**Adjustable single-channel hand pipette, 10 to 100 µL**

**Who and why**
- Laboratory technicians dose small volumes hundreds of times a day. They need a light pipette that they can read at a glance, trim and clean themselves.

**Dosing**
- 10 to 100 µL in steps of 0.1 µL, shown as digits; the setting must not drift.
- Error at most 0.8 µL anywhere in the range (ISO 8655).
- At least 20 µL beyond the dose, to expel the last drop.
- The lab can trim the delivery by 1.5 µL either way without opening the housing.

**Hand**
- Thumb travel up to 22 mm.
- Up to 9 N to the end of the measured stroke, then a step of at least 5 N; up to 25 N in all.
- Tip dropped by the same hand, under 20 N.
- Up to 265 mm long without tip, 35 mm thick where the hand closes, 105 g.

**Abuse**
- 50 N on the thumb button, 40 N on the tip release, 50 N pressing into a tip rack.

**Environment**
- Use at 15 to 40 °C; wiped with 70% ethanol.
- Steamed whole at 121 °C for 20 minutes; any filter may come out first.
- Aerosol stays out of the works. The dosing end opens for cleaning without tools.

**Must fit**
- Standard 200 µL tips: bore 5.2 mm at the rim, narrowing 0.07 mm per mm for 10 mm. The pipette's taper is 4.75 mm across, 7 mm below the rim. One tip is supplied.

**Business**
- 50,000 a year; works cost up to €28.
- Maker: precision plastics moulder with a small bar-turning shop. No moulded thread finer than 0.75 mm pitch; hand assembly, no curing adhesives.

## Design

**One turn, five microlitres**

Standard tips and a sample that touches nothing else lead to a piston that moves air. Its area, its stroke and the pitch of the setting thread have to be chosen together.

The finest thread our moulds can make is 0.75 mm, so one turn of the dial moves a stop by 0.75 mm. At 4 µL a turn the piston needs 5.33 mm² and a stroke of 18.75 mm. With 4 mm more to blow out, the thumb travels 22.75 mm, over the limit of 22. At 10 µL a turn the area is 13.3 mm², and a stop 0.05 mm out of place costs 0.67 µL of the permitted 0.8. Five microlitres a turn lies between. A piston of 2.92 mm has 6.70 mm², so 15 mm sweeps 100.45 µL and the same 0.05 mm costs 0.33 µL. The surplus of 0.45 µL goes to the air cushion, which stretches under the liquid's weight, but it isn't enough: 28 mm of water pulls with 0.28 kPa on about 550 µL of air, and 550 × 0.28 / 101 = 1.5 µL. Ten microlitres is a stroke of 1.5 mm, 18 turns further down.

**Digits for a tenth of a microlitre**

A drum with ten digits that shows tenths must turn once per microlitre. Driven directly by the screw, it would need a lead of 0.15 mm, which we can't mould. So the screw turns a gear train of 30:12 and 28:14, five to one, and the tenths drum carries into three number rings through small pinions.

I could set this counter beside the screw. Drums of 16 mm, a cup of 15.8 mm that turns with the screw's flange and two walls of 1.6 mm use up the whole 35 mm, before any clearance. On one axis, with the counter below the screw and a thin push rod through its middle, the grip stays under 30 mm. The price is length, which the brief allows.

The push rod is 80 mm of 2 mm stainless bar. It buckles at π² × 193,000 × 0.785 / 80² = 234 N, against the 50 N of a hard thumb. At 1.5 mm it would buckle at 74 N, too near for a rod that may be slightly bent.

The volume screw is M10 x 0.75, turned from 12 mm hexagon bar. Its flange is the bar itself and slides in a hexagonal drive tube, so the screw turns the counter while it climbs. A 4 mm hexagon rod from the button turns the screw and slides through it. A clip on the rod meets a shoulder in the screw: that is the upper stop. The lead angle is 1.4 degrees, so the thumb's spring can't turn the screw. A sprung finger also drops into ten notches of the tenths drum, one click per 0.1 µL.

**Two stops under the thumb**

The return spring has 0.55 mm wire and a rate of 0.17 N/mm. Fitted 25 mm short of its free length it lifts with 4.3 N, and at the first stop it pushes with 6.8 N. There the piston's flange lands on a loose sleeve, held up by a second spring of 0.82 N/mm compressed by 10 mm. The thumb feels 8.2 N more. Another 4 mm takes the sleeve to a step in the frame, with 19 N from both springs, and blows out 27 µL.

For the trim I could shift the digits against the screw, but that means opening the counter. Instead the sleeve seats under a ring threaded M12 x 0.75 in the frame. A hexagon key from behind turns a pinion of 8 teeth in the ring's 20-tooth pitch. One turn of the key moves the stop by 0.3 mm, or 2 µL, and the counter stands still. A squeezed O-ring keeps the pinion from creeping.

**Seal, cone and tip**

A bought 2.8 x 1.5 O-ring of FKM sits still while the piston slides through it. The gap is (5.55 - 2.92) / 2 = 1.315 mm, a squeeze of 12%. A moulded sleeve pressed into the cone shuts the ring in. The cone hangs in a threaded holder, so collar, holder and cone come off by hand and leave the piston bare.

The cone's seat has 0.04 mm of press in a standard tip. Below it a slimmer nose, 4.6 to 4.5 mm, guides the tip and holds a porous filter against aerosol. At nominal size it is just clear of the bore, by 0.01 mm near its end, so that the seat wedges first.

To drop the tip, the thumb pushes a slide 6 mm down. Its collar crosses 1.9 mm of air and then strips the tip. Two straps carry the push past the window, one on each side of the digits.

**What is moulded and what is turned**

The cost aim at 50,000 a year puts everything with teeth, snaps or a free shape into moulds. Apart from the piston, turned pieces are kept to those that start as stock bar or tube: screw, rod and the button's bright sleeve; axle and push rod are only cut to length.

- Handle, top insert and ejector slide are PP-GF30, which takes steam and ethanol. The handle's bore opens upward with draft.
- Frame, nut and drive tube are PPS-GF40, stiff and stable in steam. Inside threads come off unscrewing cores.
- Number rings, counter disc, button and trim pinion are PEI; carry pinions, idler gear, gear plate, stop sleeve and calibration ring are PEEK; the tenths drum and cone are PVDF.
- The piston is PEEK. Its sealing length can have neither seam nor draft, so it is moulded with stock, turned on a centre and polished.
- Window and surround are PC, welded together. The cap is compression-moulded silicone.

Dowels, coiled pins, the clip, O-rings and filter are bought. Springs are coiled from stainless wire.

**Putting it together by hand**

Both springs, the stop sleeve, the calibration ring and its pinion go into the frame, then the piston with its push rod. The counter is stacked as a cassette and lowered between the frame's two arms. The drive tube follows, then nut, screw and rod, set to the height that the counter reads, and two pins fix the nut. Ejector spring and slide go on, and the whole drops into the handle, where hooks snap under four ribs. The top insert snaps onto the arms and the window slides into keyholes. Button, cross pin and cap close the top; cone, holder, collar and filter close the bottom. After weighed deliveries and the trim, a cover shuts the key hole. Nothing is glued.

**Against the brief**

- Range and steps: met, 10.0 to 100.4 µL swept, a click each 0.1 µL. The digits aren't on the model's drums yet and must be added.
- Drift of the setting: to be tested; thread and click both hold it.
- Hundreds of doses a day: not shown; seal wear and spring fatigue need an endurance test.
- Error of 0.8 µL: to be tested on every pipette by weighing.
- Extra air: met, 25 µL for the 20 asked, with the trim at its worse end.
- Trim: missed as drawn. It has 1.7 µL at the shorter end and 1.8 at the other, and the works adjustment needs about 1 µL for the air cushion, with 0.2 to 0.3 µL to spare. The piston must grow to about 2.935 mm, then the trim is to be tested.
- Thumb travel: met, 19.6 of 22 mm with the dial at its upper end stop.
- Thumb forces: springs give 6.8 N, a step of about 8 N, and 19 N in all. With an estimated 0.6 N of seal drag that is 7.4 of 9 N and 19.6 of 25 N; the drag is to be tested.
- Tip release under 20 N: missed. A tip driven to its full press takes an estimated 27 N. Before release the direct slide must give way to a 2 to 1 lever, for 27 / 2 = 13.5 N plus friction at twice the thumb's travel. Its pivot has yet to be worked out, and so has room for 2 × 6 = 12 mm under the thumb, where the handle's slot gives 6 mm. The model still has the direct slide and lacks the lever.
- Length: met, 238.1 of 265 mm at the upper end stop. Thickness: met, 29.6 of 35 mm over the window. Mass: met, 93 of 105 g summed over the pieces.
- 50 N on the button: met by working. The push rod has its 234 N, and the handle's ribs see about 6 MPa.
- 50 N into a rack: to be tested. The frame's hooks bear on about 4 mm², 12 MPa, but the long PVDF cone may bend if the push isn't straight. Its wall must be worked out for that.
- 40 N on the release: to be tested. Against a stuck tip the lever puts nearly 80 N through the two slender straps, which may buckle. Their section must be settled with the lever.
- Temperature of use, ethanol and steam: to be tested. The PA6-GF30 holder takes up water, and the PC window may cloud; if so, PPS and PPSU must replace them.
- Aerosol: to be tested with the filter in place.
- Cleaning without tools: met, three pieces off bare the piston. The seal stays shut in the cone.
- Tip fit: met, 4.75 mm at 7 mm below the rim.
- Works cost: not costed; a costing against the €28 is due before release. Moulded gears, snaps and stock-size bar serve it.

Three weak spots remain. The frame's brittle hooks are strained hard once, as they snap in. And nothing slips at the ends of the dial or of the trim, so neither may be forced. Longer hooks and a slipping clutch for each drive have still to be designed.

design.py (build123d, millimetres) builds the pieces and their assembly, and ends with product, the parts list, where each made piece names the folder of its shop programs. Its other words: bodies: what moves as one, the first standing still; joins: how the copies of a body hold; joints: a tree, each at 0 in the pose drawn; stops: copies that meet at the end of a range; couples: gears, screws, belts and cables; followers: pushed along until they touch; springs: their two ends; order: each copy with the way it comes from, and how far; show: about six seconds of the product at work; stands: false if it is held, hung or bolted down; tube: a soft hose that may be pinched shut; seat: steadied by a rider; limbs: a latch, tab or flap that bends as part of its piece; yearly: how many are made in a year; spec: the ratings, loads, sizes and flows of such a product; tolerances: datums, sizes and fits that matter, by piece. Part 1 of 2:

FILE: design.py
"""Adjustable air-displacement pipette, 10 to 100 microlitres, set to 100.0, with a tip."""
import math
from functools import cache

from build123d import *


# Levels are heights above the handle's foot, which is the origin of the housing's pieces and of the cone.
FOOT = 134.5
DRAFT = 0.6
LEAN = math.tan(math.radians(DRAFT))

# Handle. Rows: level, half width, reach in front, reach behind, fullness in front and behind, slope, droop
GRIP = [(0, 12.4, 12.4, 12.4, 2, 2, 0, 0), (15, 13, 13.2, 13.4, 2.2, 2.1, 0, 0), (30, 13.4, 13.9, 14.2, 2.5, 2.1, 0, 0),
        (50, 13.7, 14.5, 14.5, 2.7, 2.2, 0, 0), (70, 13.8, 14.7, 14.7, 2.8, 2.3, 0, 0), (88, 13.8, 14.7, 14.7, 2.8, 2.3, 0, 0),
        (100, 13.8, 14.6, 14.7, 2.6, 2.3, 0, 0)]
HOOK = [(104.5, 13.8, 14.5, 15, 2.5, 2.3, 0.12, 0), (107.2, 13.8, 14.4, 19, 2.4, 2.3, 0.15, 0.3), (108.7, 13.8, 14.4, 25, 2.4, 2.3, 0.17, 1.9),
        (109.4, 13.8, 14.4, 31, 2.4, 2.3, 0.18, 6.8), (110, 13.8, 14.3, 37, 2.4, 2.3, 0.19, 15.8), (110.7, 13.8, 14.3, 39.5, 2.4, 2.4, 0.2, 16.5),
        (111.5, 13.8, 14.2, 35, 2.4, 2.6, 0.2, 8.8), (112.1, 13.6, 14, 30, 2.4, 2.5, 0.17, 2.4), (112.3, 13.2, 13.7, 26.5, 2.4, 2.3, 0.14, 0)]
ROOM = [(13.5, 11.2, 11.2, 11.6, 2.2, 2.1), (29, 11.6, 11.9, 12.6, 2.4, 2.1), (50, 11.85, 12.35, 12.8, 2.4, 2.2),
        (70, 12.05, 12.6, 13, 2.4, 2.3), (92, 12.25, 12.8, 13.2, 2.4, 2.3), (118, 12.5, 13.05, 13.45, 2.4, 2.3)]
MOUTH_R = 11.2
RIB_PITCH, RIB_TOP, RIBS, GROOVE_W, GROOVE_DEPTH = 7.7, 99.7, 12, 2, 0.5
PANEL = [(-4, 103), (-4, 72), (-0.8, 45), (5, 20), (10, 8.5), (16, 4.5)]  # edge of the ribbed panel, from the side
SEAM_W, SEAM_DEPTH = 0.8, 0.62
DECK_Z, DECK_SLOPE, DECK_T = HOOK[-1][0], HOOK[-1][6], 1.3
DECK = (12.8, 13.3, 25.8, 2.4, 2.2)
LEDGE_X, LEDGE_Z, SNAP_ROOM = 9.7, ROOM[0][0], 0.2  # ribs that carry the frame, and the room under them for its barbs
WINDOW_W, WINDOW_L, WINDOW_TOP, WINDOW_ARCH, WINDOW_PROUD, WINDOW_SUNK = 17.4, 79.5, 85.5, 1.2, 0.2, 0.9
SIGHT_W, SIGHT, SIGHT_LIP = 6.6, (29, 58), 0.8
STUDS, STUD_H, STUD_LIP = [(2.2, 11.3, 22), (1, 12.4, 63)], 1.5, 0.85  # the surround's studs: half stem, inside of the wall, level
SLIDE_ON, NIB_Z, NIB_W = STUD_H + 0.15, 75, 1.8

# Metering: 6.70 mm2 x 15 mm = 100 microlitres, 5 to a turn
PISTON_D, STROKE, BLOW_OUT, LEAD, TURNS = 2.92, 15, 4, 0.75, 18
OVERRUN = 0.6  # of the screw past 10 and past 100, for the scatter of its stops
ROD_AF, ROD_PLAY, SCREW_D, SCREW_L, SCREW_BORE, SCREW_DEEP, FLANGE_AF, FLANGE_T = 4, 0.1, 10, 23, 6.5, 9, 12, 1.5  # M10 x 0.75
RELIEF_D, RELIEF_W, SCREW_CHAMFER, ROD_END_D, ROD_CHAMFER = 8.9, 2, 0.6, 3.8, 0.5
CLIP_GROOVE, CLIP_D, CLIP_T, CLIP_W, CLIP_Z = 2.3, 6, 0.6, 0.65, 1.15  # DIN 6799 2.3
NECK_END, FLOOR, SECOND_STOP, SHELF, ARM_TOP = -9.5, -8, 2.5, 26, 100.5
NECK_D, NECK_THREAD, ARM_IN, ARM_OUT, LUG_OUT, CATCH = 14, 5.5, 8.4, 10.3, 11.5, 0.6  # M14 x 1
ARM_W = (9, 7, 5)  # the arms step in under the gear plate and under the nut
PLATE_R, PLATE_T, PLATE_FRONT, SPIGOT_R, SPIGOT_L = 11.3, 1.5, -7.7, 6.2, 0.5
STOP_R, STOP_L, PISTON_FLANGE_D, PISTON_FLANGE_T, STEM_R = 5.45, 2, 9, 1, 2.75
FIRST_STOP = SECOND_STOP + BLOW_OUT + STOP_L
PISTON_Z, PISTON_L, PISTON_HEAD, PUSH_D, PUSH_L = FIRST_STOP + STROKE, 47, 20.5, 2, 80
PISTON_LEAD_IN, CENTRE_HOLE = (0.25, 0.8), 1.4
PIN_D, PRESS = 1.5, 0.04  # dowels, and the interference of steel in plastics

# Calibration: a pinion turns a threaded ring, whose underside is the first stop's seat
SEAT_THREAD, SEAT_BORE, SEAT_L = 12, 9.4, 6  # M12 x 0.75
SEAT_LEAD_IN = (0.35, 0.7)  # for the piston's flange
CROWN_MODULE, CROWN_TEETH, CROWN_GAPS, KEY_TEETH, KEY_RANGE = 0.55, 20, 15, 8, [-322, 306]
KEY_Z, KEY_Y, KEY_D, KEY_NECK, KEY_L, KEY_HEAD, KEY_FACE = 19, 6.3, 7, 5.55, 3.6, 1.1, 1.25
COVER_Y, COVER_D, KEYWAY_D, KEYWAY_L, BEAD = 12.8, 8, 4.8, 1.7, 0.2

# Counter: three rings and the tenths drum, which two gear stages turn five times as fast as the screw
DRUM_R, RING_PITCH, DRUM_L, DIGITS, FINE_TICKS = 8, 6, 9.8, 10, 50
MODULE, RING_TEETH, PINION_TEETH, LAYER, LOCK_R, PIN_L = 0.65, 20, 8, 1, 6.93, 32
AXLE_D, AXLE_WALL, AXLE_L, END_FLOAT, JOURNAL_D, JOURNAL_L = 4, 0.5, 25, 0.3, 4, 4.2
FINE_MODULE, TUBE_TEETH, LAY_TEETH, DRUM_TEETH = 0.35, 30, (12, 28), 14
GEAR_T, GEAR_W, LAY_BOSS, LAY_ANGLE, LAY_PIN_L = 2.4, 2.3, 0.5, 66, 8
STAR_R, NOTCH, CLICK_R, FINGER_X, FINGER_T, FINGER_L = 4, 0.5, 0.7, -4.35, 0.65, 8.3  # the click
PINION_Y = MODULE * (RING_TEETH + PINION_TEETH) / 2
LAY_X, LAY_Y, _ = Vector(FINE_MODULE * (TUBE_TEETH + LAY_TEETH[0]) / 2, 0).rotate(Axis.Z, LAY_ANGLE)
COUNTER_Z = SHELF + PLATE_T
DRUM_Z = COUNTER_Z + 3 * RING_PITCH
GEAR_Z = DRUM_Z + DRUM_L + END_FLOAT
TUBE_Z, CUP_Z = GEAR_Z + GEAR_T + GEAR_W + END_FLOAT, GEAR_Z + LAY_PIN_L + END_FLOAT
LOW_STOP = CUP_Z + 1.1
SCREW_Z = LOW_STOP + TURNS * LEAD + OVERRUN
NUT_Z, NUT_T, NUT_L, EAR_H, NUT_PIN_L = SCREW_Z + FLANGE_T + OVERRUN, 2, 7, 5, 10
NUT_PIN_X, NUT_PIN_Z = (ARM_IN + LUG_OUT) / 2, 3.4
ROD_END = SCREW_Z + SCREW_DEEP - CLIP_W - CLIP_Z

# Button
SLEEVE_D, SLEEVE_L, HEAD_Z = 15, 29, 134
SLEEVE_BORE, SEAT_D, PLUG_L, CATCH_D, CATCH_Z, CATCH_W = 13, 13.2, 11, 14.1, 8.6, 2  # the sleeve's seat and groove
CAP_D, CAP_H, HEAD_H, BOSS_D, BOSS_H = 18, 5.5, 2, 15, 3.8
ROOF_T, CROSS_Z, CROSS_L, CROSS_HOLE = 1, HEAD_H + 1, 12, 1.6
ROD_L, ROD_CROSS = HEAD_Z + HEAD_H + BOSS_H - ROOF_T - ROD_END, HEAD_Z + CROSS_Z - ROD_END

# Ejector. Rows of the thumb rest as for the handle, about THUMB_Y
EJECT, PAD_Z, PAD_Y, PAD_R, PAD_T, THUMB_Y = 6, 83.5, -13.55, 21, 1.2, -11
THUMB = [(90.5, 1.5, 2, 2, 2, 2, 0, 0), (94.5, 5.2, 4.2, 3, 2, 2, 0.05, 0), (100.5, 7.2, 7.2, 3, 2.1, 2, 0.15, 0), (105.4, 7.9, 11, 3, 2.3, 2, 0.26, 0),
         (107.2, 8.3, 16, 3, 2.6, 2, 0.27, 0), (108.8, 8.3, 16.4, 3, 2.7, 2, 0.29, 0), (110.5, 8.2, 15, 3, 2.7, 2, 0.35, 0)]
RING_D, RING_Z, RING_L, RING_THREAD, RING_SLOPE = 19, 2.5, 7, 5, 0.07  # M19 x 1
BUSH_Z, LUG_T, SPRING_Y, PAD_RAMP = 105, 1.5, -10.1, 25
STRAP, STRAP_T = [(-9.7, 8), (-9.7, 36), (-11.2, 72), (-11.2, PAD_Z)], 1.8  # front of the straps, from the side
PAD_HALF = WINDOW_W / 2 - 0.2
WING = [(6.8, -11.8), (PAD_HALF, -11), (PAD_HALF, -9.95), (9.9, -8.45), (9.9, -7.9), (8.6, -7.9), (7.1, -9.6)]  # from above
WING_Z, WING_L = 102.5, 9
BULB = [(10.6, -1), (10.4, -5.5), (9.9, -9), (9.2, -12.2), (8, -15.5), (6.6, -19), (5.1, -22.8)]

# Tip 200 and tip cone 200
TIP_L, TIP_BORE, TIP_COLLAR_D, TIP_COLLAR_H, TAPER, TIP_WALL = 50, 5.2, 6.6, 10, 0.07, 0.4
CONE_D, CONE_SEAT = 4.75, 7
NOSE_D, NOSE_END_D, NOSE_L = 4.6, 4.5, 3  # past the seat a nose holds the filter and guides the tip; it ends with a standard tip's socket
FILTER_D, FILTER_L, FILTER_OUT = 2.5, 6, 1.5
TIP_GAP = 1.9
CONE_END, COLLAR_END = TIP_L - CONE_SEAT - NOSE_L - FOOT, TIP_L + TIP_GAP - FOOT
SEAL_BORE, SEAL_FLOOR, SEAL_CORD, GLAND_L = 5.55, -21.3, 1.5, 1.6
CUP_R, CUP_FLOOR, REGISTER_L, CONE_FLANGE = 3.9, -18.5, 0.6, 1.5
CONE_FLANGE_D, HOLDER_D, PINS_MEET = 12.4, 16.6, -72

# Flats that keep a gate's vestige clear of the neighbour, from the axis
FRAME_FLAT, STOP_FLAT, CONE_FLAT, KEY_FLAT, COVER_FLAT, NUT_FLAT, TUBE_FLAT = 11.9, 5.2, 5.8, 3.1, 3.4, 12.5, 7.7
DECK_FLAT = DECK[2] - 0.5  # at the top insert's rear end

# Springs: wire, outside, active coils, free length, fitted length
SPRINGS = {"Return spring": (0.55, 7.5, 14, 56.5, PISTON_Z - FLOOR),
           "Blow-out spring": (0.8, 9.8, 6, 24.5, SECOND_STOP + BLOW_OUT - FLOOR),
           "Ejector spring": (0.45, 4.1, 20, 29, BUSH_Z - LUG_T - NUT_Z - NUT_T)}

UP = (Align.CENTER, Align.CENTER, Align.MIN)
deck = Plane((0, 0, DECK_Z), x_dir=(1, 0, 0), z_dir=(0, -DECK_SLOPE, 1))
ring_top = Plane((0, 0, RING_Z + RING_L), x_dir=(1, 0, 0), z_dir=(0, RING_SLOPE, 1))


def section(z, half, front, back, full_front, full_back, slope=0, droop=0, grow=0, right=False):
    """A rounded outline about the axis, which may slope and curl down behind; or its right half."""
    points = []
    for k in range(24):
        c, s = math.cos(t := math.radians(15 * k - 90)), math.sin(t)
        reach, full = (back + grow, full_back) if s > 0 else (front + grow, full_front)
        r = (abs(c) ** full + abs(s) ** full) ** (-1 / full)
        y = reach * r * s
        points.append(((half + grow) * r * c, y, z + slope * y - droop * max(y / reach, 0) ** 4))
    if not right:
        return Wire([Edge.make_spline(points[21:] + points[:21], periodic=True, parameters=list(range(25)))])
    ways = [(points[1][0], 0, 0), (-points[11][0], 0, 0)]
    return Wire([Edge.make_spline(points[:13], ways, parameters=list(range(13)), scale=False), Edge.make_line(points[12], points[0])])


def eased(rows):
    """The rows with their corners cut twice, so that a loft flows through them."""
    for _ in range(2):
        rows = [rows[0], *([p + f * (q - p) for p, q in zip(a, b)] for a, b in zip(rows, rows[1:]) for f in (0.25, 0.75)), rows[-1]]
    return rows


def lofted(rows, grow=0, right=False):
    return Solid.make_loft([section(*row, grow=grow, right=right) for row in eased(rows)])


def row_at(rows, z):
    a, b = next((a, b) for a, b in zip(eased(rows), eased(rows)[1:]) if b[0] >= z)
    return [p + (q - p) * (z - a[0]) / (b[0] - a[0]) for p, q in zip(a, b)]


def turned(*points, axis=Axis.Z, mode=Mode.ADD):
    """Revolves (radius, height) points into the piece that is being built."""
    with BuildSketch(Plane.XZ if axis == Axis.Z else Plane.XY) as profile:
        Polygon(*points, align=None)
    return revolve(profile.sketch, axis, mode=mode)


def prism(plane, points, half, taper=0, mode=Mode.ADD):
    """Extrudes a polygon to both sides of its plane."""
    with BuildSketch(plane) as profile:
        Polygon(*points, align=None)
    return extrude(profile.sketch, half, both=True, taper=taper, mode=mode)


def gate_flat(x):
    split(bisect_by=Plane.YZ.offset(x), keep=Keep.BOTTOM)


def hexagon(across_flats):
    return RegularPolygon(across_flats / 2, 6, major_radius=False)


@cache
def grip(grow):
    return lofted(GRIP, grow)


def window_prism(play):
    with BuildPart() as body:
        with BuildSketch(Plane.XZ):
            with BuildLine():
                half, corner = WINDOW_W / 2 - play, WINDOW_TOP - WINDOW_ARCH
                side = EllipticalCenterArc((0, corner), half, WINDOW_L - WINDOW_ARCH - play, start_angle=180, arc_size=180)
                ThreePointArc(side @ 0, (0, WINDOW_TOP), side @ 1)
            make_face()
        extrude(amount=20)
    return body.part


def pad_prism(half, bottom, front, back):
    """The room between two arcs that are concentric with the ejector's face."""
    with BuildPart() as body:
        with BuildSketch(Plane.XY.offset(bottom)):
            with Locations((0, PAD_Y + PAD_R)):
                Circle(PAD_R + front)
                Circle(PAD_R - back, mode=Mode.SUBTRACT)
            Rectangle(2 * half, 30, align=(Align.CENTER, Align.MAX), mode=Mode.INTERSECT)
        extrude(amount=40)
    return body.part


def panel_prism(inset, half=20):
    """All that lies behind the ribbed panel's edge."""
    with BuildPart() as body:
        with BuildSketch(Plane.YZ.offset(-half)):
            with BuildLine():
                edge = Spline([(y + inset, z + inset * (z < 20)) for y, z in PANEL], tangents=[(0, -1), (1, -0.4)])
                top = Line((0, 108.2 - inset), (21, 112.3 - inset))
                Spline(edge @ 0, top @ 0, tangents=[(0, 1), top % 0])
                Polyline(top @ 1, (21, (edge @ 1).Y), edge @ 1)
            make_face()
        extrude(amount=2 * half)
    return body.part


@cache
def handle_skin():
    """The right half of the handle's outside, with its ribs and the seam round them."""
    groove = [(-0.7 * GROOVE_W, 0.25), (-0.3, -GROOVE_DEPTH), (0.3, -GROOVE_DEPTH), (0.7 * GROOVE_W, 0.25)]
    levels = [RIB_TOP - k * RIB_PITCH for k in reversed(range(RIBS))]
    with BuildPart() as grooves:
        add(panel_prism(SEAM_W / 2))
        with Locations((0, 0, levels[0] - GROOVE_W * 0.65)):
            Box(50, 50, RIB_TOP - levels[0] + GROOVE_W * 1.3, align=UP, mode=Mode.INTERSECT)
        add(Solid.make_loft([section(z + dz, *row_at(GRIP, z)[1:], grow=grow) for z in levels for dz, grow in groove], ruled=True), mode=Mode.SUBTRACT)
    with BuildPart() as seam:
        add(panel_prism(0))
        add(panel_prism(SEAM_W, 25), mode=Mode.SUBTRACT)
        add(lofted(GRIP + HOOK, -SEAM_DEPTH), mode=Mode.SUBTRACT)
    with BuildPart() as skin:
        add(lofted(GRIP + HOOK, right=True))
        turned((GRIP[0][1] - 1.4, -1), (15, -1), (15, 15 - GRIP[0][1] + 0.4), mode=Mode.SUBTRACT)
        add(seam.part, mode=Mode.SUBTRACT)
        add(grooves.part, mode=Mode.SUBTRACT)
    return skin.part


@cache
def handle_room():
    """The room that opens upward: bore, seat of the top insert and a pocket in the hook's root, less the ribs."""
    with BuildPart() as room:
        add(lofted(ROOM))
        extrude(Face(section(DECK_Z - DECK_T, *DECK, DECK_SLOPE, grow=0.05)), 10, dir=(0, 0, 1))
        with BuildSketch(Plane.XY.offset(108.5)):
            with Locations((0, 10)):
                Ellipse(7.5, 4.6)
        with BuildSketch(Plane.XY.offset(115)):
            with Locations((0, 12.5)):
                Ellipse(9.5, 10.5)
        loft()
        with BuildSketch(Plane.XY.offset(LEDGE_Z)):
            with GridLocations(2 * LEDGE_X + 2.8, 4.1, 2, 2):
                Rectangle(3, 1.5)
        extrude(amount=SHELF - PLATE_T - LEDGE_Z, taper=DRAFT, mode=Mode.SUBTRACT)
        with BuildSketch(Plane.XY.offset(LEDGE_Z)):  # a pad for the cover's beads, and two ribs that keep the calibration pinion in
            with Locations((0, COVER_Y - KEYWAY_L + 0.95)):
                Rectangle(KEY_D, 2)
            with Locations((0, KEY_Y + KEY_L + 1.1)), GridLocations(KEY_D - 0.8, 0, 2, 1):
                Rectangle(1.2, 2)
        extrude(amount=KEY_Z + KEY_D / 2 - LEDGE_Z, taper=DRAFT, mode=Mode.SUBTRACT)
    return room.part


@cache
def handle_front():
    """What opens forward: the window's recess, the ejector's slot, the sight, and the surround's keyholes and latch."""
    with BuildPart() as front:
        add(window_prism(0))
        add(grip(-WINDOW_SUNK), mode=Mode.SUBTRACT)
        with BuildSketch(Plane.XZ.offset(8)):
            with Locations((0, PAD_Z - EJECT)):
                Rectangle(WINDOW_W + 0.1, 40, align=(Align.CENTER, Align.MIN))
            with Locations((0, (sum(SIGHT) + SLIDE_ON) / 2)):
                RectangleRounded(SIGHT_W + 2 * SIGHT_LIP + 0.4, SIGHT[1] - SIGHT[0] + 2 * SIGHT_LIP + SLIDE_ON + 0.6, 1.5)
            for stem, _, z in STUDS:
                for half, rise in ((stem, 0), (stem + STUD_LIP, SLIDE_ON)):
                    with Locations((0, z + rise)):
                        Rectangle(2 * half + 0.3, STUD_H + 0.4)
            with Locations((0, NIB_Z + 0.2)):
                Rectangle(NIB_W + 0.4, 2.4, align=(Align.CENTER, Align.MAX))
        extrude(amount=12)
    return front.part


def handle_mouth():
    with BuildPart() as mouth:
        Cone(MOUTH_R, MOUTH_R - LEAN * LEDGE_Z, LEDGE_Z, align=UP)
    return mouth.part


def handle_keyway():
    with BuildPart() as keyway:
        turned((0, 10.8), (KEYWAY_D / 2, 10.8), (KEYWAY_D / 2, COVER_Y), (COVER_D / 2 + 0.1, COVER_Y), (COVER_D / 2 + 0.3, 20), (0, 20), axis=Axis.Y)
    return Pos(0, 0, KEY_Z) * keyway.part


def make_handle():
    with BuildPart() as handle:
        add(handle_skin())
        mirror(about=Plane.YZ)
        for hollow in (handle_room(), handle_mouth(), handle_front(), handle_keyway()):
            add(hollow, mode=Mode.SUBTRACT)
    return handle.part


def sight_prism(grow):
    with BuildPart() as body:
        with BuildSketch(Plane.XZ):
            with Locations((0, sum(SIGHT) / 2)):
                RectangleRounded(SIGHT_W + 2 * grow, SIGHT[1] - SIGHT[0] + 2 * grow, 0.8 + grow)
        extrude(amount=20)
    return body.part


def make_window_surround():
    with BuildPart() as surround:
        add(window_prism(0.1))
        add(grip(WINDOW_PROUD), mode=Mode.INTERSECT)
        add(grip(-WINDOW_SUNK), mode=Mode.SUBTRACT)
        add(sight_prism(0), mode=Mode.SUBTRACT)
        # Two studs slide down into keyholes, and the free top springs a nib into the wall
        for stem, wall, z in STUDS:
            tee = [(stem, -1.7), (stem, 0), (stem + STUD_LIP, 0), (stem + STUD_LIP, 1)]
            prism(Plane.XY.offset(z), [(x, y - wall) for x, y in tee] + [(-x, y - wall) for x, y in reversed(tee)], STUD_H / 2)
        floor = WINDOW_SUNK - row_at(GRIP, NIB_Z)[2]
        prism(Plane.YZ, [(floor + y, NIB_Z + dz) for y, dz in ((-0.3, -2), (0.45, -0.5), (0.45, 0), (-0.3, 0))], NIB_W / 2)
    return surround.part


def make_window():
    # The clear pane over the counter has a flange that is welded behind the surround
    with BuildPart() as window:
        add(sight_prism(SIGHT_LIP))
        add(grip(-WINDOW_SUNK), mode=Mode.INTERSECT)
        add(sight_prism(-0.12) & grip(WINDOW_PROUD))
        add(grip(-WINDOW_SUNK - 1.05), mode=Mode.SUBTRACT)
    return window.part


def make_top_insert():
    bore, barb = SLEEVE_D / 2 + 0.15, ARM_TOP - 2.6
    with BuildPart() as insert:
        extrude(Face(section(DECK_Z - DECK_T, *DECK, DECK_SLOPE, grow=-0.05)), DECK_T + 0.4, dir=(0, 0, 1))
        fillet(insert.faces().sort_by(Axis.Z)[-1].edges(), 0.6)
        split(bisect_by=Plane.XZ.offset(-DECK_FLAT))
        turned((0, BUSH_Z), (8.8, BUSH_Z), (8.9, 107.2), (10.2, 107.7), (11.5, 109.9), (11.7, 114), (0, 114))
        split(bisect_by=deck.offset(0.4 / math.hypot(1, DECK_SLOPE)), keep=Keep.BOTTOM)
        for side in (1, -1):  # legs
            leg = [(ARM_OUT + 0.1, 111.5), (ARM_OUT + 0.1, barb), (ARM_OUT - CATCH + 0.1, barb), (ARM_OUT - CATCH + 0.1, barb - 0.8),
                   (ARM_OUT + 0.1, barb - 2.5), (ARM_OUT + 1.1, barb - 2.5), (ARM_OUT + 1.3, 111.5)]
            prism(Plane.XZ, [(side * x, z) for x, z in leg], 3)
        turned((0, BUSH_Z), (bore + 0.4, BUSH_Z), (bore, BUSH_Z + 0.5), (bore, 108.3), (9.4, 108.9), (10.2, 110.3), (10.6, 116), (0, 116), mode=Mode.SUBTRACT)
        add(pad_prism(WINDOW_W / 2, BUSH_Z, 5, PAD_T + 0.2), mode=Mode.SUBTRACT)
    return insert.part


def thumb_hollow():
    with BuildPart() as hollow:
        for y, z, w, h in ((-9, 101.2, 6.6, 8.2), (-20.5, 104.4, 4, 1.4)):
            with BuildSketch(Plane.XZ.offset(-y)):
                with Locations((0, z)):
                    Ellipse(w, h)
        loft()
    return hollow.part


def make_ejector_slide():
    top = THUMB[-1]
    with BuildPart() as slide:
        add(lofted(THUMB).moved(Pos(0, THUMB_Y)))
        add(pad_prism(PAD_HALF, PAD_Z, 15, PAD_T / 2), mode=Mode.INTERSECT)
        add(pad_prism(PAD_HALF, PAD_Z, 0, PAD_T))
        split(bisect_by=Plane((0, THUMB_Y, top[0]), z_dir=(0, -top[6], 1)), keep=Keep.BOTTOM)
        add(thumb_hollow(), mode=Mode.SUBTRACT)
        with BuildSketch(Plane.XZ.offset(7.9)):  # seat of the spring
            with Locations((0, BUSH_Z - LUG_T / 2)):
                Rectangle(4.4, LUG_T)
        extrude(amount=13, taper=-DRAFT)
        for side in (1, -1):  # wings behind the slot's edges keep the thumb rest from tipping out
            prism(Plane.XY.offset(WING_Z), [(side * x, y) for x, y in WING], WING_L / 2)
        with BuildPart():  # two straps pass the counter
            prism(Plane.YZ, [*STRAP, (-12.4, PAD_Z), (-12.4, 90), *((y + STRAP_T, z) for y, z in reversed(STRAP))], 7)
            prism(Plane.XZ, [(-4, 8), (4, 8), (4, 18), (6.2, 28), (6.2, 95), (SIGHT_W / 2, 95), (SIGHT_W / 2, SIGHT[0]), (-SIGHT_W / 2, SIGHT[0]),
                             (-SIGHT_W / 2, 95), (-6.2, 95), (-6.2, 28), (-4, 18)], 15, mode=Mode.INTERSECT)
        with BuildPart():  # the ring that takes the collar
            turned((7.8, RING_Z), (RING_D / 2, RING_Z), (RING_D / 2, RING_Z + RING_L + 1), (7.7, RING_Z + RING_L + 1))
            split(bisect_by=ring_top, keep=Keep.BOTTOM)
    return slide.part


def make_ejector_collar():
    top, (neck_r, neck_z) = RING_Z + RING_THREAD, BULB[-1]
    with BuildPart() as collar:
        with BuildSketch(Plane.XZ):
            with BuildLine():
                bulb = Spline(BULB, tangents=[(-0.02, -1), (-0.4, -1)])
                stem = ThreePointArc(bulb @ 1, (4.3, -50), (3.75, COLLAR_END))
                Polyline(stem @ 1, (2.95, COLLAR_END), (3.3, -50), (neck_r - 1, neck_z))
                inside = Spline((neck_r - 1, neck_z), (6.7, -15.5), (8.6, -8.5), (8.95, -4), tangents=[(0.35, 1), (0.03, 1)])
                Polyline(inside @ 1, (9.03, RING_Z), (RING_D / 2, RING_Z), (RING_D / 2, top), (BULB[0][0] + 0.1, top), bulb @ 0)
            make_face()
        revolve()
    return collar.part


def cross_hole(diameter, z, x=0):
    with Locations(Plane.XZ * Pos(x, z)):
        Cylinder(diameter / 2, 2 * CAP_D, mode=Mode.SUBTRACT)


def bulkhead(level, z, thickness):
    """A plate that fills the handle's bore at a level, behind the ejector."""
    extrude(Face(section(z, *row_at(ROOM, level)[1:], grow=-0.02)), thickness, dir=(0, 0, 1))
    split(bisect_by=Plane.XZ.offset(-PLATE_FRONT), keep=Keep.BOTTOM)


def make_frame():
    under, barb = SHELF - PLATE_T, LEDGE_Z - SNAP_ROOM
    with BuildPart() as frame:
        bulkhead(under, under, PLATE_T)
        split(bisect_by=Plane.XZ.offset(-FRAME_FLAT))
        turned((0, NECK_END), (NECK_D / 2, NECK_END), (NECK_D / 2, NECK_END + NECK_THREAD + 0.5), (6.5, NECK_END + NECK_THREAD + 1), (6.5, 0.5),
               (7.45, 2), (7.45, under), (0, under))
        steps = [[(ARM_IN, under + 0.5), (ARM_IN, top + LEAN * width / 2), (ARM_OUT, top + LEAN * width / 2), (ARM_OUT, under + 0.5)]
                 for top, width in zip((GEAR_Z, NUT_Z), ARM_W[1:])]
        head = [(ARM_IN, NUT_Z - 3), (ARM_IN, ARM_TOP - 1), (ARM_IN + 0.4, ARM_TOP), (ARM_OUT - 0.3, ARM_TOP), (ARM_OUT, ARM_TOP - 1),
                (ARM_OUT, ARM_TOP - 2.5), (ARM_OUT - CATCH, ARM_TOP - 2.5), (ARM_OUT - CATCH, ARM_TOP - 5.5), (ARM_OUT, ARM_TOP - 5.5),
                (ARM_OUT, NUT_Z + EAR_H + 3), (LUG_OUT, NUT_Z + EAR_H), (LUG_OUT, NUT_Z + 1), (ARM_OUT, NUT_Z - 3)]
        hook = [(ARM_IN, under), (ARM_IN, barb - 2.7), (9.4, barb - 2.7), (LEDGE_X + 0.6, barb - 0.7), (LEDGE_X + 0.6, barb),
                (LEDGE_X - 0.15, barb), (LEDGE_X - 0.15, under)]
        key = [(9, under), (9, under - 2), (10.6, under - 2), (10.9, under - 1.5), (10.9, under)]  # between the handle's ribs
        for side in (1, -1):
            for arm, width in zip([*steps, head], ARM_W):
                prism(Plane.XZ, [(side * x, z) for x, z in arm], width / 2, taper=DRAFT)
            prism(Plane.XZ, [(side * x, z) for x, z in hook], 3)
            prism(Plane.XZ, [(side * x, z) for x, z in key], 1.36)
            cross_hole(PIN_D, NUT_Z + NUT_PIN_Z, side * NUT_PIN_X)
        boss = Plane.XZ.offset(0.1 - KEY_Y - KEY_L) * Pos(0, KEY_Z)
        with Locations(boss):
            Cone(4.55, 4.65, 5, align=UP)
        add(frame_bore(), mode=Mode.SUBTRACT)
        add(frame_register(), mode=Mode.SUBTRACT)
        with Locations(boss):
            Cylinder(KEY_D / 2 + 0.08, KEY_HEAD + 1.2, align=UP, mode=Mode.SUBTRACT)
            Cylinder(KEY_NECK / 2 + 0.06, 6, align=UP, mode=Mode.SUBTRACT)
    return frame.part


def frame_bore():
    guide, thread, end = STEM_R + 0.3, SEAT_THREAD / 2, FIRST_STOP + SEAT_L - 0.5
    with BuildPart() as bore:
        turned((0, NECK_END + REGISTER_L), (guide, NECK_END + REGISTER_L), (guide, FLOOR), (5, FLOOR), (5.11, SECOND_STOP), (STOP_R + 0.08, SECOND_STOP),
               (STOP_R + 0.14, FIRST_STOP - 1), (thread, FIRST_STOP - 1), (thread, end), (thread + 0.12, end + 0.3), (SPIGOT_R + 0.05, SHELF), (0, SHELF))
    return bore.part


def frame_register():
    """The recess in the neck's end that centres the cone by its seal sleeve."""
    with BuildPart() as recess:
        turned((0, NECK_END), (CUP_R + 0.25, NECK_END), (CUP_R + 0.07, NECK_END + 0.2), (CUP_R + 0.07, NECK_END + REGISTER_L), (0, NECK_END + REGISTER_L))
    return recess.part


def forks(width):
    with GridLocations(2 * ARM_IN + 4.8, 0, 2, 1):
        Box(5, width + 0.16, 30, mode=Mode.SUBTRACT)


def counter_plate(thickness, arm_width):
    """A plate that is forked on the frame's arms and holds the pinions' pin."""
    Cylinder(PLATE_R, thickness, align=UP)
    split(bisect_by=Plane.XZ.offset(-PLATE_FRONT), keep=Keep.BOTTOM)
    forks(arm_width)
    with Locations((0, PINION_Y)):
        Hole((PIN_D - PRESS) / 2)


def make_counter_disc():
    with BuildPart() as disc:
        counter_plate(PLATE_T, ARM_W[0])
        turned((0, 0), (SPIGOT_R, 0), (SPIGOT_R, 0.2 - SPIGOT_L), (SPIGOT_R - 0.2, -SPIGOT_L), (0, -SPIGOT_L))
        Cylinder(AXLE_D / 2 - PRESS, PLATE_T, align=UP, mode=Mode.SUBTRACT)
        Hole(AXLE_D / 2 - 0.3)
    return disc.part


def make_axle():
    with BuildPart() as axle:
        Cylinder(AXLE_D / 2, AXLE_L, align=UP)
        Hole(AXLE_D / 2 - AXLE_WALL)
    return axle.part


def make_gear_plate():
    # It bears the drum, the lay gear and the drive tube, and its finger clicks into the drum's notches
    with BuildPart() as plate:
        counter_plate(GEAR_T, ARM_W[1])
        Hole(STAR_R + 0.06)
        with Locations((LAY_X, LAY_Y)):
            Cylinder(1.6, GEAR_T + LAY_BOSS, align=UP)
            Hole((PIN_D - PRESS) / 2)
        with BuildSketch():
            with Locations((FINGER_X - FINGER_T / 2, FINGER_L)):
                RectangleRounded(FINGER_T + 2, FINGER_L + CLICK_R + 1, 0.4, align=(Align.CENTER, Align.MAX))
                Rectangle(FINGER_T, FINGER_L, align=(Align.CENTER, Align.MAX), mode=Mode.SUBTRACT)
            with Locations((0, PLATE_FRONT)):
                Rectangle(0.4, 0.6)
        extrude(amount=GEAR_T, mode=Mode.SUBTRACT)
        with Locations((NOTCH - STAR_R - CLICK_R / math.sin(math.radians(60)) + 0.04, 0)):
            Cylinder(CLICK_R, GEAR_T, align=UP)
        with BuildSketch(Plane.XY.offset(GEAR_T)):
            with GridLocations(14.2, 0, 2, 1):
                Rectangle(1.8, 3.6)
        extrude(amount=CUP_Z - GEAR_Z - GEAR_T, taper=DRAFT)
    return plate.part


def gear(teeth, phase, kept=None, module=MODULE, addendum=0.9, thinned=0.1):
    """The outline of an involute gear, with all its teeth or only those that are kept."""
    pitch = module * teeth / 2
    base, root, tip = pitch * math.cos(math.radians(20)), pitch - 1.2 * module, pitch + addendum * module
    involute = lambda r: math.tan(a := math.acos(min(base / r, 1))) - a
    half = lambda r: (math.pi / 2 - thinned / module) / teeth + involute(pitch) - involute(r)
    point = lambda r, side: (r * math.cos(half(r)), side * r * math.sin(half(r)))
    with BuildSketch() as tooth:
        with BuildLine():
            for side in (1, -1):
                ThreePointArc(point(base, side), point((base + tip) / 2, side), point(tip, side))
            Line(point(tip, 1), point(tip, -1))
            Polyline(point(base, 1), point(root - 0.2, 1), point(root - 0.2, -1), point(base, -1))
        make_face()
    with BuildSketch() as wheel:
        Circle(root)
        with Locations([Rot(Z=phase + 360 * k / teeth) for k in kept or range(teeth)]):
            add(tooth.sketch)
    return wheel.sketch


def fine_gear(teeth, bottom, top, phase=LAY_ANGLE):
    extrude(gear(teeth, phase, module=FINE_MODULE, addendum=1, thinned=0.045).moved(Pos(0, 0, bottom)), top - bottom)


def ticks(count, bottom, top, width):
    with BuildSketch(Plane.XY.offset(bottom)) as marks:
        with PolarLocations(DRUM_R, count, -90):
            Rectangle(0.5, width)
    extrude(marks.sketch, top - bottom, mode=Mode.SUBTRACT)


def carry_layers():
    """Two carry teeth under a locking rim, whose notch is their gap. They end at the rim's radius, so they pass where it does."""
    step = 360 / RING_TEETH
    teeth = gear(RING_TEETH, 90 + step / 2, (0, 1))
    with BuildSketch() as carry:
        add(teeth)
        Circle(LOCK_R, mode=Mode.INTERSECT)
    with BuildSketch() as rim:
        Circle(LOCK_R)
        with Locations(Rot(Z=step)):
            Polygon((0, 0), (DRUM_R * math.tan(math.radians(step / 2)), DRUM_R), (-DRUM_R * math.tan(math.radians(step / 2)), DRUM_R), align=None, mode=Mode.SUBTRACT)
        add(carry.sketch)
    extrude(carry.sketch, LAYER)
    extrude(rim.sketch.moved(Pos(0, 0, LAYER)), LAYER)


def make_number_ring():
    # From below: carry teeth, locking rim, the drum, and the gear that the next pinion drives
    with BuildPart() as ring:
        carry_layers()
        turned((0, 2 * LAYER), (DRUM_R, 2 * LAYER), (DRUM_R, RING_PITCH - LAYER), (0, RING_PITCH - LAYER))
        extrude(gear(RING_TEETH, 90 + 180 / RING_TEETH).moved(Pos(0, 0, RING_PITCH - LAYER)), LAYER - 0.1)
        Cylinder(4, RING_PITCH, align=UP)
        turned((3.3, 1.5), (4.5, 1.5), (4.6, RING_PITCH), (3.2, RING_PITCH), mode=Mode.SUBTRACT)
        Hole(AXLE_D / 2 + 0.05)
        ticks(DIGITS, 2 * LAYER, RING_PITCH - LAYER, 0.6)
    return ring.part


def make_tenths_drum():
    # From below: carry teeth, locking rim, the drum, a notch for each digit, its gear, and the drive tube's journal
    star, teeth = DRUM_L + GEAR_T, TUBE_Z - END_FLOAT - DRUM_Z
    top, seat = teeth + JOURNAL_L, SHELF + AXLE_L + 0.5 - DRUM_Z
    journal, bore, guide = JOURNAL_D / 2, AXLE_D / 2 + 0.04, PUSH_D / 2 + 0.11
    with BuildPart() as drum:
        carry_layers()
        turned((0, 2 * LAYER), (DRUM_R - 0.05, 2 * LAYER), (DRUM_R, RING_PITCH), (DRUM_R - 0.05, DRUM_L), (6.65, DRUM_L), (6.5, 3), (STAR_R + 0.1, 3),
               (STAR_R, DRUM_L), (STAR_R, star), (journal + 0.02, star), (journal - 0.04, top - 0.2), (journal - 0.2, top), (0, top))
        with BuildSketch(Plane.XY.offset(DRUM_L)):
            with PolarLocations(STAR_R - NOTCH, DIGITS):
                Polygon((0, 0), (0.6, -0.6 * math.sqrt(3)), (0.6, 0.6 * math.sqrt(3)), align=None)
        extrude(amount=GEAR_T, mode=Mode.SUBTRACT)
        fine_gear(DRUM_TEETH, star, teeth)
        turned((0, 0), (bore + LEAN * seat, 0), (bore, seat), (bore - 0.1, star - 1.5), (guide + 0.08, star - 1), (guide, top), (0, top), mode=Mode.SUBTRACT)
        ticks(DIGITS, 2 * LAYER, RING_PITCH - LAYER, 0.6)
        ticks(FINE_TICKS, DRUM_L - 2, DRUM_L, 0.3)
    return drum.part


def make_carry_pinion():
    with BuildPart() as pinion:
        extrude(gear(PINION_TEETH, 0), 2 * LAYER - 0.4)
        extrude(gear(PINION_TEETH, 0, range(1, PINION_TEETH, 2)), 3 * LAYER - 0.3)
        Hole(PIN_D / 2 + 0.05)
    return pinion.part


def make_lay_gear():
    small, large = LAY_TEETH
    with BuildPart() as lay:
        fine_gear(large, LAY_BOSS, GEAR_W - 0.1, LAY_ANGLE + 180 / large)
        fine_gear(small, GEAR_W - 0.1, LAY_PIN_L - GEAR_T, LAY_ANGLE + 180 / small)
        Hole(PIN_D / 2 + 0.04)
    return lay.part


def make_drive_tube():  # the screw's hexagon flange turns it as it rises and falls
    cup, floor, top = (z - TUBE_Z for z in (CUP_Z, LOW_STOP, NUT_Z - END_FLOAT))
    with BuildPart() as tube:
        fine_gear(TUBE_TEETH, 0, cup)
        turned((0, cup), (7.9, cup), (7.9 + LEAN * (top - cup), top), (0, top))
        split(bisect_by=Plane((0, TUBE_FLAT, top), z_dir=(0, -1, LEAN)))
        with BuildSketch(Plane.XY.offset(floor)):
            hexagon(FLANGE_AF + 0.12)
        extrude(amount=top - floor, taper=-DRAFT, mode=Mode.SUBTRACT)
        Hole(JOURNAL_D / 2 + 0.05)
    return tube.part


def make_nut():  # pinned to the arms, it also steadies the frame's top in the handle
    with BuildPart() as nut:
        bulkhead(NUT_Z, 0, NUT_T)
        split(bisect_by=Plane.XZ.offset(-NUT_FLAT))
        with BuildSketch(Plane.XY.offset(NUT_T / 2)) as seat:  # of the ejector's spring; its upper half is a ramp that leads the pad past it
            with Locations((0, SPRING_Y + 2)):
                RectangleRounded(SIGHT_W - 0.5, 8.2, 1)
        extrude(amount=-NUT_T / 2)
        extrude(seat.sketch, NUT_T / 2, taper=PAD_RAMP)
        with BuildSketch():
            with Locations((0, STRAP[-1][0] + STRAP_T + 0.25)):  # backs the ejector's straps
                RectangleRounded(12.4, 3, 0.6, align=(Align.CENTER, Align.MIN))
        extrude(amount=NUT_T)
        with BuildSketch(Plane.XY.offset(NUT_T)):
            with GridLocations(2 * NUT_PIN_X, 0, 2, 1):
                Rectangle(LUG_OUT - ARM_IN - 0.1, NUT_PIN_L)
        extrude(amount=EAR_H - NUT_T, taper=DRAFT)
        forks(ARM_W[2])
        turned((0, NUT_T), (6.25, NUT_T), (6.18, NUT_L - 0.3), (5.9, NUT_L), (0, NUT_L))
        with Locations((0, SPRING_Y, NUT_T)):
            Cone(1.4, 1.15, 13.5, align=UP)
        Hole(SCREW_D / 2)
        for side in (1, -1):
            cross_hole(PIN_D, NUT_PIN_Z, side * NUT_PIN_X)
    return nut.part


def make_volume_screw():
    start = FLANGE_T + RELIEF_W
    with BuildPart() as screw:
        with BuildSketch():
            hexagon(FLANGE_AF)
        extrude(amount=FLANGE_T)
        turned((0, FLANGE_T), (RELIEF_D / 2, FLANGE_T), (RELIEF_D / 2, start), (SCREW_D / 2, start), (SCREW_D / 2, SCREW_L - SCREW_CHAMFER),
               (SCREW_D / 2 - SCREW_CHAMFER, SCREW_L), (0, SCREW_L))
        Cylinder(SCREW_BORE / 2, SCREW_DEEP, align=UP, mode=Mode.SUBTRACT)
        with BuildSketch():
            hexagon(ROD_AF + ROD_PLAY)
        extrude(amount=SCREW_L, mode=Mode.SUBTRACT)
    return screw.part


def make_rod():  # its clip is the upper stop; it slides in the screw on a film of steam-proof PTFE grease
    end, full = ROD_END_D / 2, ROD_END_D / 2 + ROD_CHAMFER
    with BuildPart() as rod:
        with BuildSketch():
            hexagon(ROD_AF)
        extrude(amount=ROD_L)
        turned((0, 0), (end, 0), (full, ROD_CHAMFER), (full, CLIP_Z), (CLIP_GROOVE / 2, CLIP_Z), (CLIP_GROOVE / 2, CLIP_Z + CLIP_W), (full, CLIP_Z + CLIP_W),
               (full, ROD_L - ROD_CHAMFER), (end, ROD_L), (0, ROD_L), mode=Mode.INTERSECT)
        cross_hole(CROSS_HOLE, ROD_CROSS)
    return rod.part


def make_clip():
    with BuildPart() as clip:
        Cylinder(CLIP_D / 2, CLIP_T, align=UP)
        Hole(CLIP_GROOVE / 2)
        Box(CLIP_D, 1.94, 2, align=(Align.MIN, Align.CENTER, Align.CENTER), mode=Mode.SUBTRACT)
    return clip.part


def make_push_rod():
    with BuildPart() as rod:
        Cylinder(PUSH_D / 2, PUSH_L, align=UP)
    return rod.part


def make_piston():  # its stem guides the return spring
    (taper, long), floor, seat = PISTON_LEAD_IN, ROD_END - PUSH_L - PISTON_Z, (PUSH_D - PRESS) / 2
    with BuildPart() as piston:
        turned((0, CENTRE_HOLE - PISTON_L), (CENTRE_HOLE * math.tan(math.radians(30)), -PISTON_L), (PISTON_D / 2 - taper, -PISTON_L),
               (PISTON_D / 2, long - PISTON_L), (PISTON_D / 2, -PISTON_HEAD), (STEM_R - 0.5, -PISTON_HEAD), (STEM_R, 1 - PISTON_HEAD),
               (STEM_R + LEAN * PISTON_HEAD, 0), (PISTON_FLANGE_D / 2, 0), (PISTON_FLANGE_D / 2, PISTON_FLANGE_T), (1.7, PISTON_FLANGE_T),
               (1.35, 0.5), (1.2, floor + 3.5), (seat, floor + 3), (seat, floor), (0, floor))
    return piston.part


def make_stop_sleeve():
    with BuildPart() as sleeve:
        Cylinder(STOP_R, STOP_L, align=UP)
        Hole(4)
        gate_flat(STOP_FLAT)
    return sleeve.part


def make_calibration_ring():  # its crown teeth end in solid rim, which stops the pinion both ways
    line = KEY_Z - CROWN_MODULE * KEY_TEETH / 2 - 0.25 - FIRST_STOP
    top, root, rim, (flare, deep) = line + 0.5, line - 0.7, SEAT_THREAD / 2, SEAT_LEAD_IN
    half = lambda z: math.pi * CROWN_MODULE / 4 + 0.12 + (z - line) * math.tan(math.radians(20))
    with BuildPart() as gap:
        prism(Plane.YZ.offset(rim), [(-half(root), root), (half(root), root), (half(top), top), (-half(top), top)], 2)
    with BuildPart() as ring:
        turned((SEAT_BORE / 2 + LEAN * top, 0), (rim, 0), (rim, SEAT_L), (rim - 0.05, top), (SEAT_BORE / 2 + flare, top), (SEAT_BORE / 2, top - deep))
        with Locations([Rot(Z=90 + 360 / CROWN_TEETH * (k - CROWN_GAPS // 2)) for k in range(CROWN_GAPS)]):
            add(gap.part, mode=Mode.SUBTRACT)
    return ring.part


def make_calibration_pinion():
    with BuildPart() as pinion:
        turned((0, 0), (KEY_NECK / 2, 0), (KEY_NECK / 2, KEY_L - KEY_HEAD), (KEY_D / 2, KEY_L - KEY_HEAD), (KEY_D / 2, KEY_L), (0, KEY_L))
        gate_flat(KEY_FLAT)
        extrude(gear(KEY_TEETH, 0, module=CROWN_MODULE, thinned=0.07), KEY_FACE, dir=(0, 0, -1))
        with BuildSketch(Plane.XY.offset(KEY_HEAD)):
            hexagon(2.6)  # for an ISO 2936 key of 2.5
        extrude(amount=KEY_L, mode=Mode.SUBTRACT)
    return pinion.part


def make_calibration_cover():  # a lid with two legs, whose beads slope 30 degrees both ways; prised off at its flat
    leg, crest = KEYWAY_D / 2 - 0.05, KEYWAY_D / 2 + BEAD
    with BuildPart() as cover:
        turned((leg - 0.7, 0), (leg - 0.7, -KEYWAY_L - 1), (leg - 0.05, -KEYWAY_L - 1), (crest, -KEYWAY_L - 0.45), (crest, -KEYWAY_L - 0.35),
               (leg, 0.1 - KEYWAY_L), (leg, 0))
        Box(2, COVER_D, COVER_D, mode=Mode.INTERSECT)
        Cylinder(COVER_D / 2, 0.9, align=UP)
        fillet(cover.edges().sort_by(Axis.Z)[-1], 0.4)
        gate_flat(COVER_FLAT)
    return cover.part


def splined(diameter):
    with BuildSketch() as outline:
        Circle(diameter / 2)
        with PolarLocations(diameter / 2, 8):
            Circle(0.7, mode=Mode.SUBTRACT)
    return outline.sketch


def make_button():
    plug, top, barb = SEAT_D / 2, HEAD_H + BOSS_H, -CATCH_Z - 0.15
    with BuildPart() as button:
        turned((0, -PLUG_L), (plug - 0.15, -PLUG_L), (plug + PRESS, -3), (plug + PRESS, 0), (SLEEVE_D / 2 + 0.1, 0),
               (CAP_D / 2 - 0.1, HEAD_H - 0.6), (CAP_D / 2 - 0.1, HEAD_H), (0, HEAD_H))
        extrude(splined(BOSS_D).moved(Pos(0, 0, HEAD_H)), BOSS_H, taper=1)
        with BuildPart():  # barbs for the sleeve, each on a finger between two slits
            turned((plug - 0.5, barb), (plug + 0.4, barb), (plug + 0.4, barb - 0.5), (plug - 0.2, barb - 1.7), (plug - 0.5, barb - 1.7))
            Box(CAP_D, 4, 3 * PLUG_L, mode=Mode.INTERSECT)
        with BuildSketch(Plane.XY.offset(-PLUG_L)):
            with GridLocations(2 * plug, 4.6, 2, 2):
                Rectangle(4.4, 1.3)
        extrude(amount=PLUG_L - 1, taper=DRAFT, mode=Mode.SUBTRACT)
        turned((3.5, -PLUG_L), (5.4, -PLUG_L), (5.25, top - 2), (3.65, top - 2), mode=Mode.SUBTRACT)
        with BuildSketch(Plane.XY.offset(1)):  # a web carries the cross pin
            Rectangle(3.4, 12)
        extrude(amount=top - 2, taper=-1)
        with BuildSketch(Plane.XY.offset(-PLUG_L)):  # the socket grips the rod's end, which bears on its roof
            hexagon(ROD_AF + 0.29)
        extrude(amount=PLUG_L + top - ROOF_T, taper=DRAFT, mode=Mode.SUBTRACT)
        cross_hole(PIN_D - PRESS, CROSS_Z)
    return button.part


def make_button_sleeve():
    bore, seat, groove = SLEEVE_BORE / 2, SEAT_D / 2, SLEEVE_L - CATCH_Z
    with BuildPart() as sleeve:
        turned((bore, 0), (SLEEVE_D / 2, 0), (SLEEVE_D / 2, SLEEVE_L), (seat + 0.3, SLEEVE_L), (seat, SLEEVE_L - 0.5), (seat, groove), (CATCH_D / 2, groove),
               (CATCH_D / 2, groove - CATCH_W), (seat, groove - CATCH_W), (seat, SLEEVE_L - PLUG_L - 1), (bore, SLEEVE_L - PLUG_L - 1))
    return sleeve.part


def make_cap():
    with BuildPart() as cap:
        with BuildSketch(Plane.XZ):
            with BuildLine():
                crown = TangentArc((0, CAP_H), (CAP_D / 2, CAP_H - 0.7), tangent=(1, 0))
                Polyline(crown @ 1, (CAP_D / 2, 0), (0, 0), crown @ 0)
            rim = make_face().vertices().sort_by_distance((CAP_D, CAP_H))[0]
            fillet(rim, 2.2)
        revolve()
        extrude(splined(BOSS_D - 0.6), BOSS_H, taper=1, mode=Mode.SUBTRACT)  # stretched 4% over the button
    return cap.part

def make_tip_cone():
    flange, seat = NECK_END - CONE_FLANGE, CONE_END + NOSE_L
    socket, socket_end = FILTER_D / 2 - 0.045, CONE_END + FILTER_L - FILTER_OUT
    with BuildPart() as cone:
        turned((CUP_R, NECK_END), (CONE_FLANGE_D / 2, NECK_END), (CONE_FLANGE_D / 2, flange), (4.8, flange), (4.7, CUP_FLOOR), (3.4, SEAL_FLOOR - 3),
               (CONE_D / 2 + TAPER * 6, seat + 12), (CONE_D / 2, seat), (NOSE_D / 2, seat - 0.3), (NOSE_END_D / 2, CONE_END),
               (socket + 0.2, CONE_END), (socket, CONE_END + 0.4), (socket, socket_end),
               (1, socket_end), (0.8, PINS_MEET), (1.35, PINS_MEET), (1.8, SEAL_FLOOR), (SEAL_BORE / 2, SEAL_FLOOR),
               (SEAL_BORE / 2, CUP_FLOOR - 0.5), (SEAL_BORE / 2 + 0.15, CUP_FLOOR), (CUP_R - 0.08, CUP_FLOOR), (CUP_R, flange - 0.5))
        gate_flat(CONE_FLAT)
        fillet(cone.faces().sort_by(Axis.Z)[0].outer_wire().edges(), 0.4)
    return cone.part


def make_seal_sleeve():  # pressed into the cone, it shuts the O-ring in and guides the piston
    bore, spigot, gland, top = PISTON_D / 2 + 0.12, SEAL_BORE / 2 - 0.06, SEAL_FLOOR + GLAND_L, NECK_END + REGISTER_L - 0.1
    with BuildPart() as sleeve:
        turned((bore, gland), (spigot, gland), (spigot, CUP_FLOOR), (CUP_R - 0.15, CUP_FLOOR), (CUP_R - 0.05, NECK_END - 2.3), (CUP_R + 0.03, NECK_END - 2),
               (CUP_R + 0.03, top), (STEM_R + 0.3, top), (STEM_R + 0.2, CUP_FLOOR + 1.7), (bore + 0.6, CUP_FLOOR + 1.7), (bore, CUP_FLOOR + 1))
    return sleeve.part


def make_cone_holder():
    top = CONE_FLANGE + NECK_THREAD
    with BuildPart() as holder:
        turned((4.9, -1.2), (7.1, -1.2), (8.2, 1.8), (HOLDER_D / 2, top), (NECK_D / 2, top), (NECK_D / 2, CONE_FLANGE - 0.4),
               (6.3, CONE_FLANGE - 0.4), (6.3, 0), (4.9, 0))
        with PolarLocations(HOLDER_D / 2 + 0.7, 16, 180 / 16), Locations((0, 0, -1.2)):
            Cone(1, 0.9, top + 1.2, align=UP, mode=Mode.SUBTRACT)
    return holder.part


def make_tip():
    shoulder, socket = TIP_L - TIP_COLLAR_H, (TIP_BORE - TAPER * TIP_COLLAR_H) / 2
    with BuildPart() as tip:
        turned((0.25, 0), (0.55, 0), (socket + TIP_WALL, shoulder), (TIP_BORE / 2 + TIP_WALL - 0.05, TIP_L - 1.5), (TIP_COLLAR_D / 2, TIP_L - 1.2),
               (TIP_COLLAR_D / 2, TIP_L), (TIP_BORE / 2, TIP_L), (socket, shoulder))
        with BuildSketch(Plane.XY.offset(shoulder)):
            with PolarLocations(TIP_COLLAR_D / 2 - 0.36, 6):
                Rectangle(0.68, 0.5)
        extrude(amount=TIP_COLLAR_H - 1)
    return tip.part


def make_spring(name):
    wire, outside, _, _, fitted = SPRINGS[name]
    with BuildPart() as spring:
        Cylinder(outside / 2, fitted, align=UP)
        Hole(outside / 2 - wire)
    return spring.part


def make_o_ring(bore, cord):
    with BuildPart() as ring:
        Torus((bore + cord) / 2, cord / 2)
    return ring.part


def make_pin(diameter, length):
    with BuildPart() as pin:
        Cylinder(diameter / 2, length, align=UP)
        chamfer(pin.edges().filter_by(GeomType.CIRCLE), 0.15)
    return pin.part


def at(level, y=0, x=0):
    return Pos(x, y, FOOT + level)
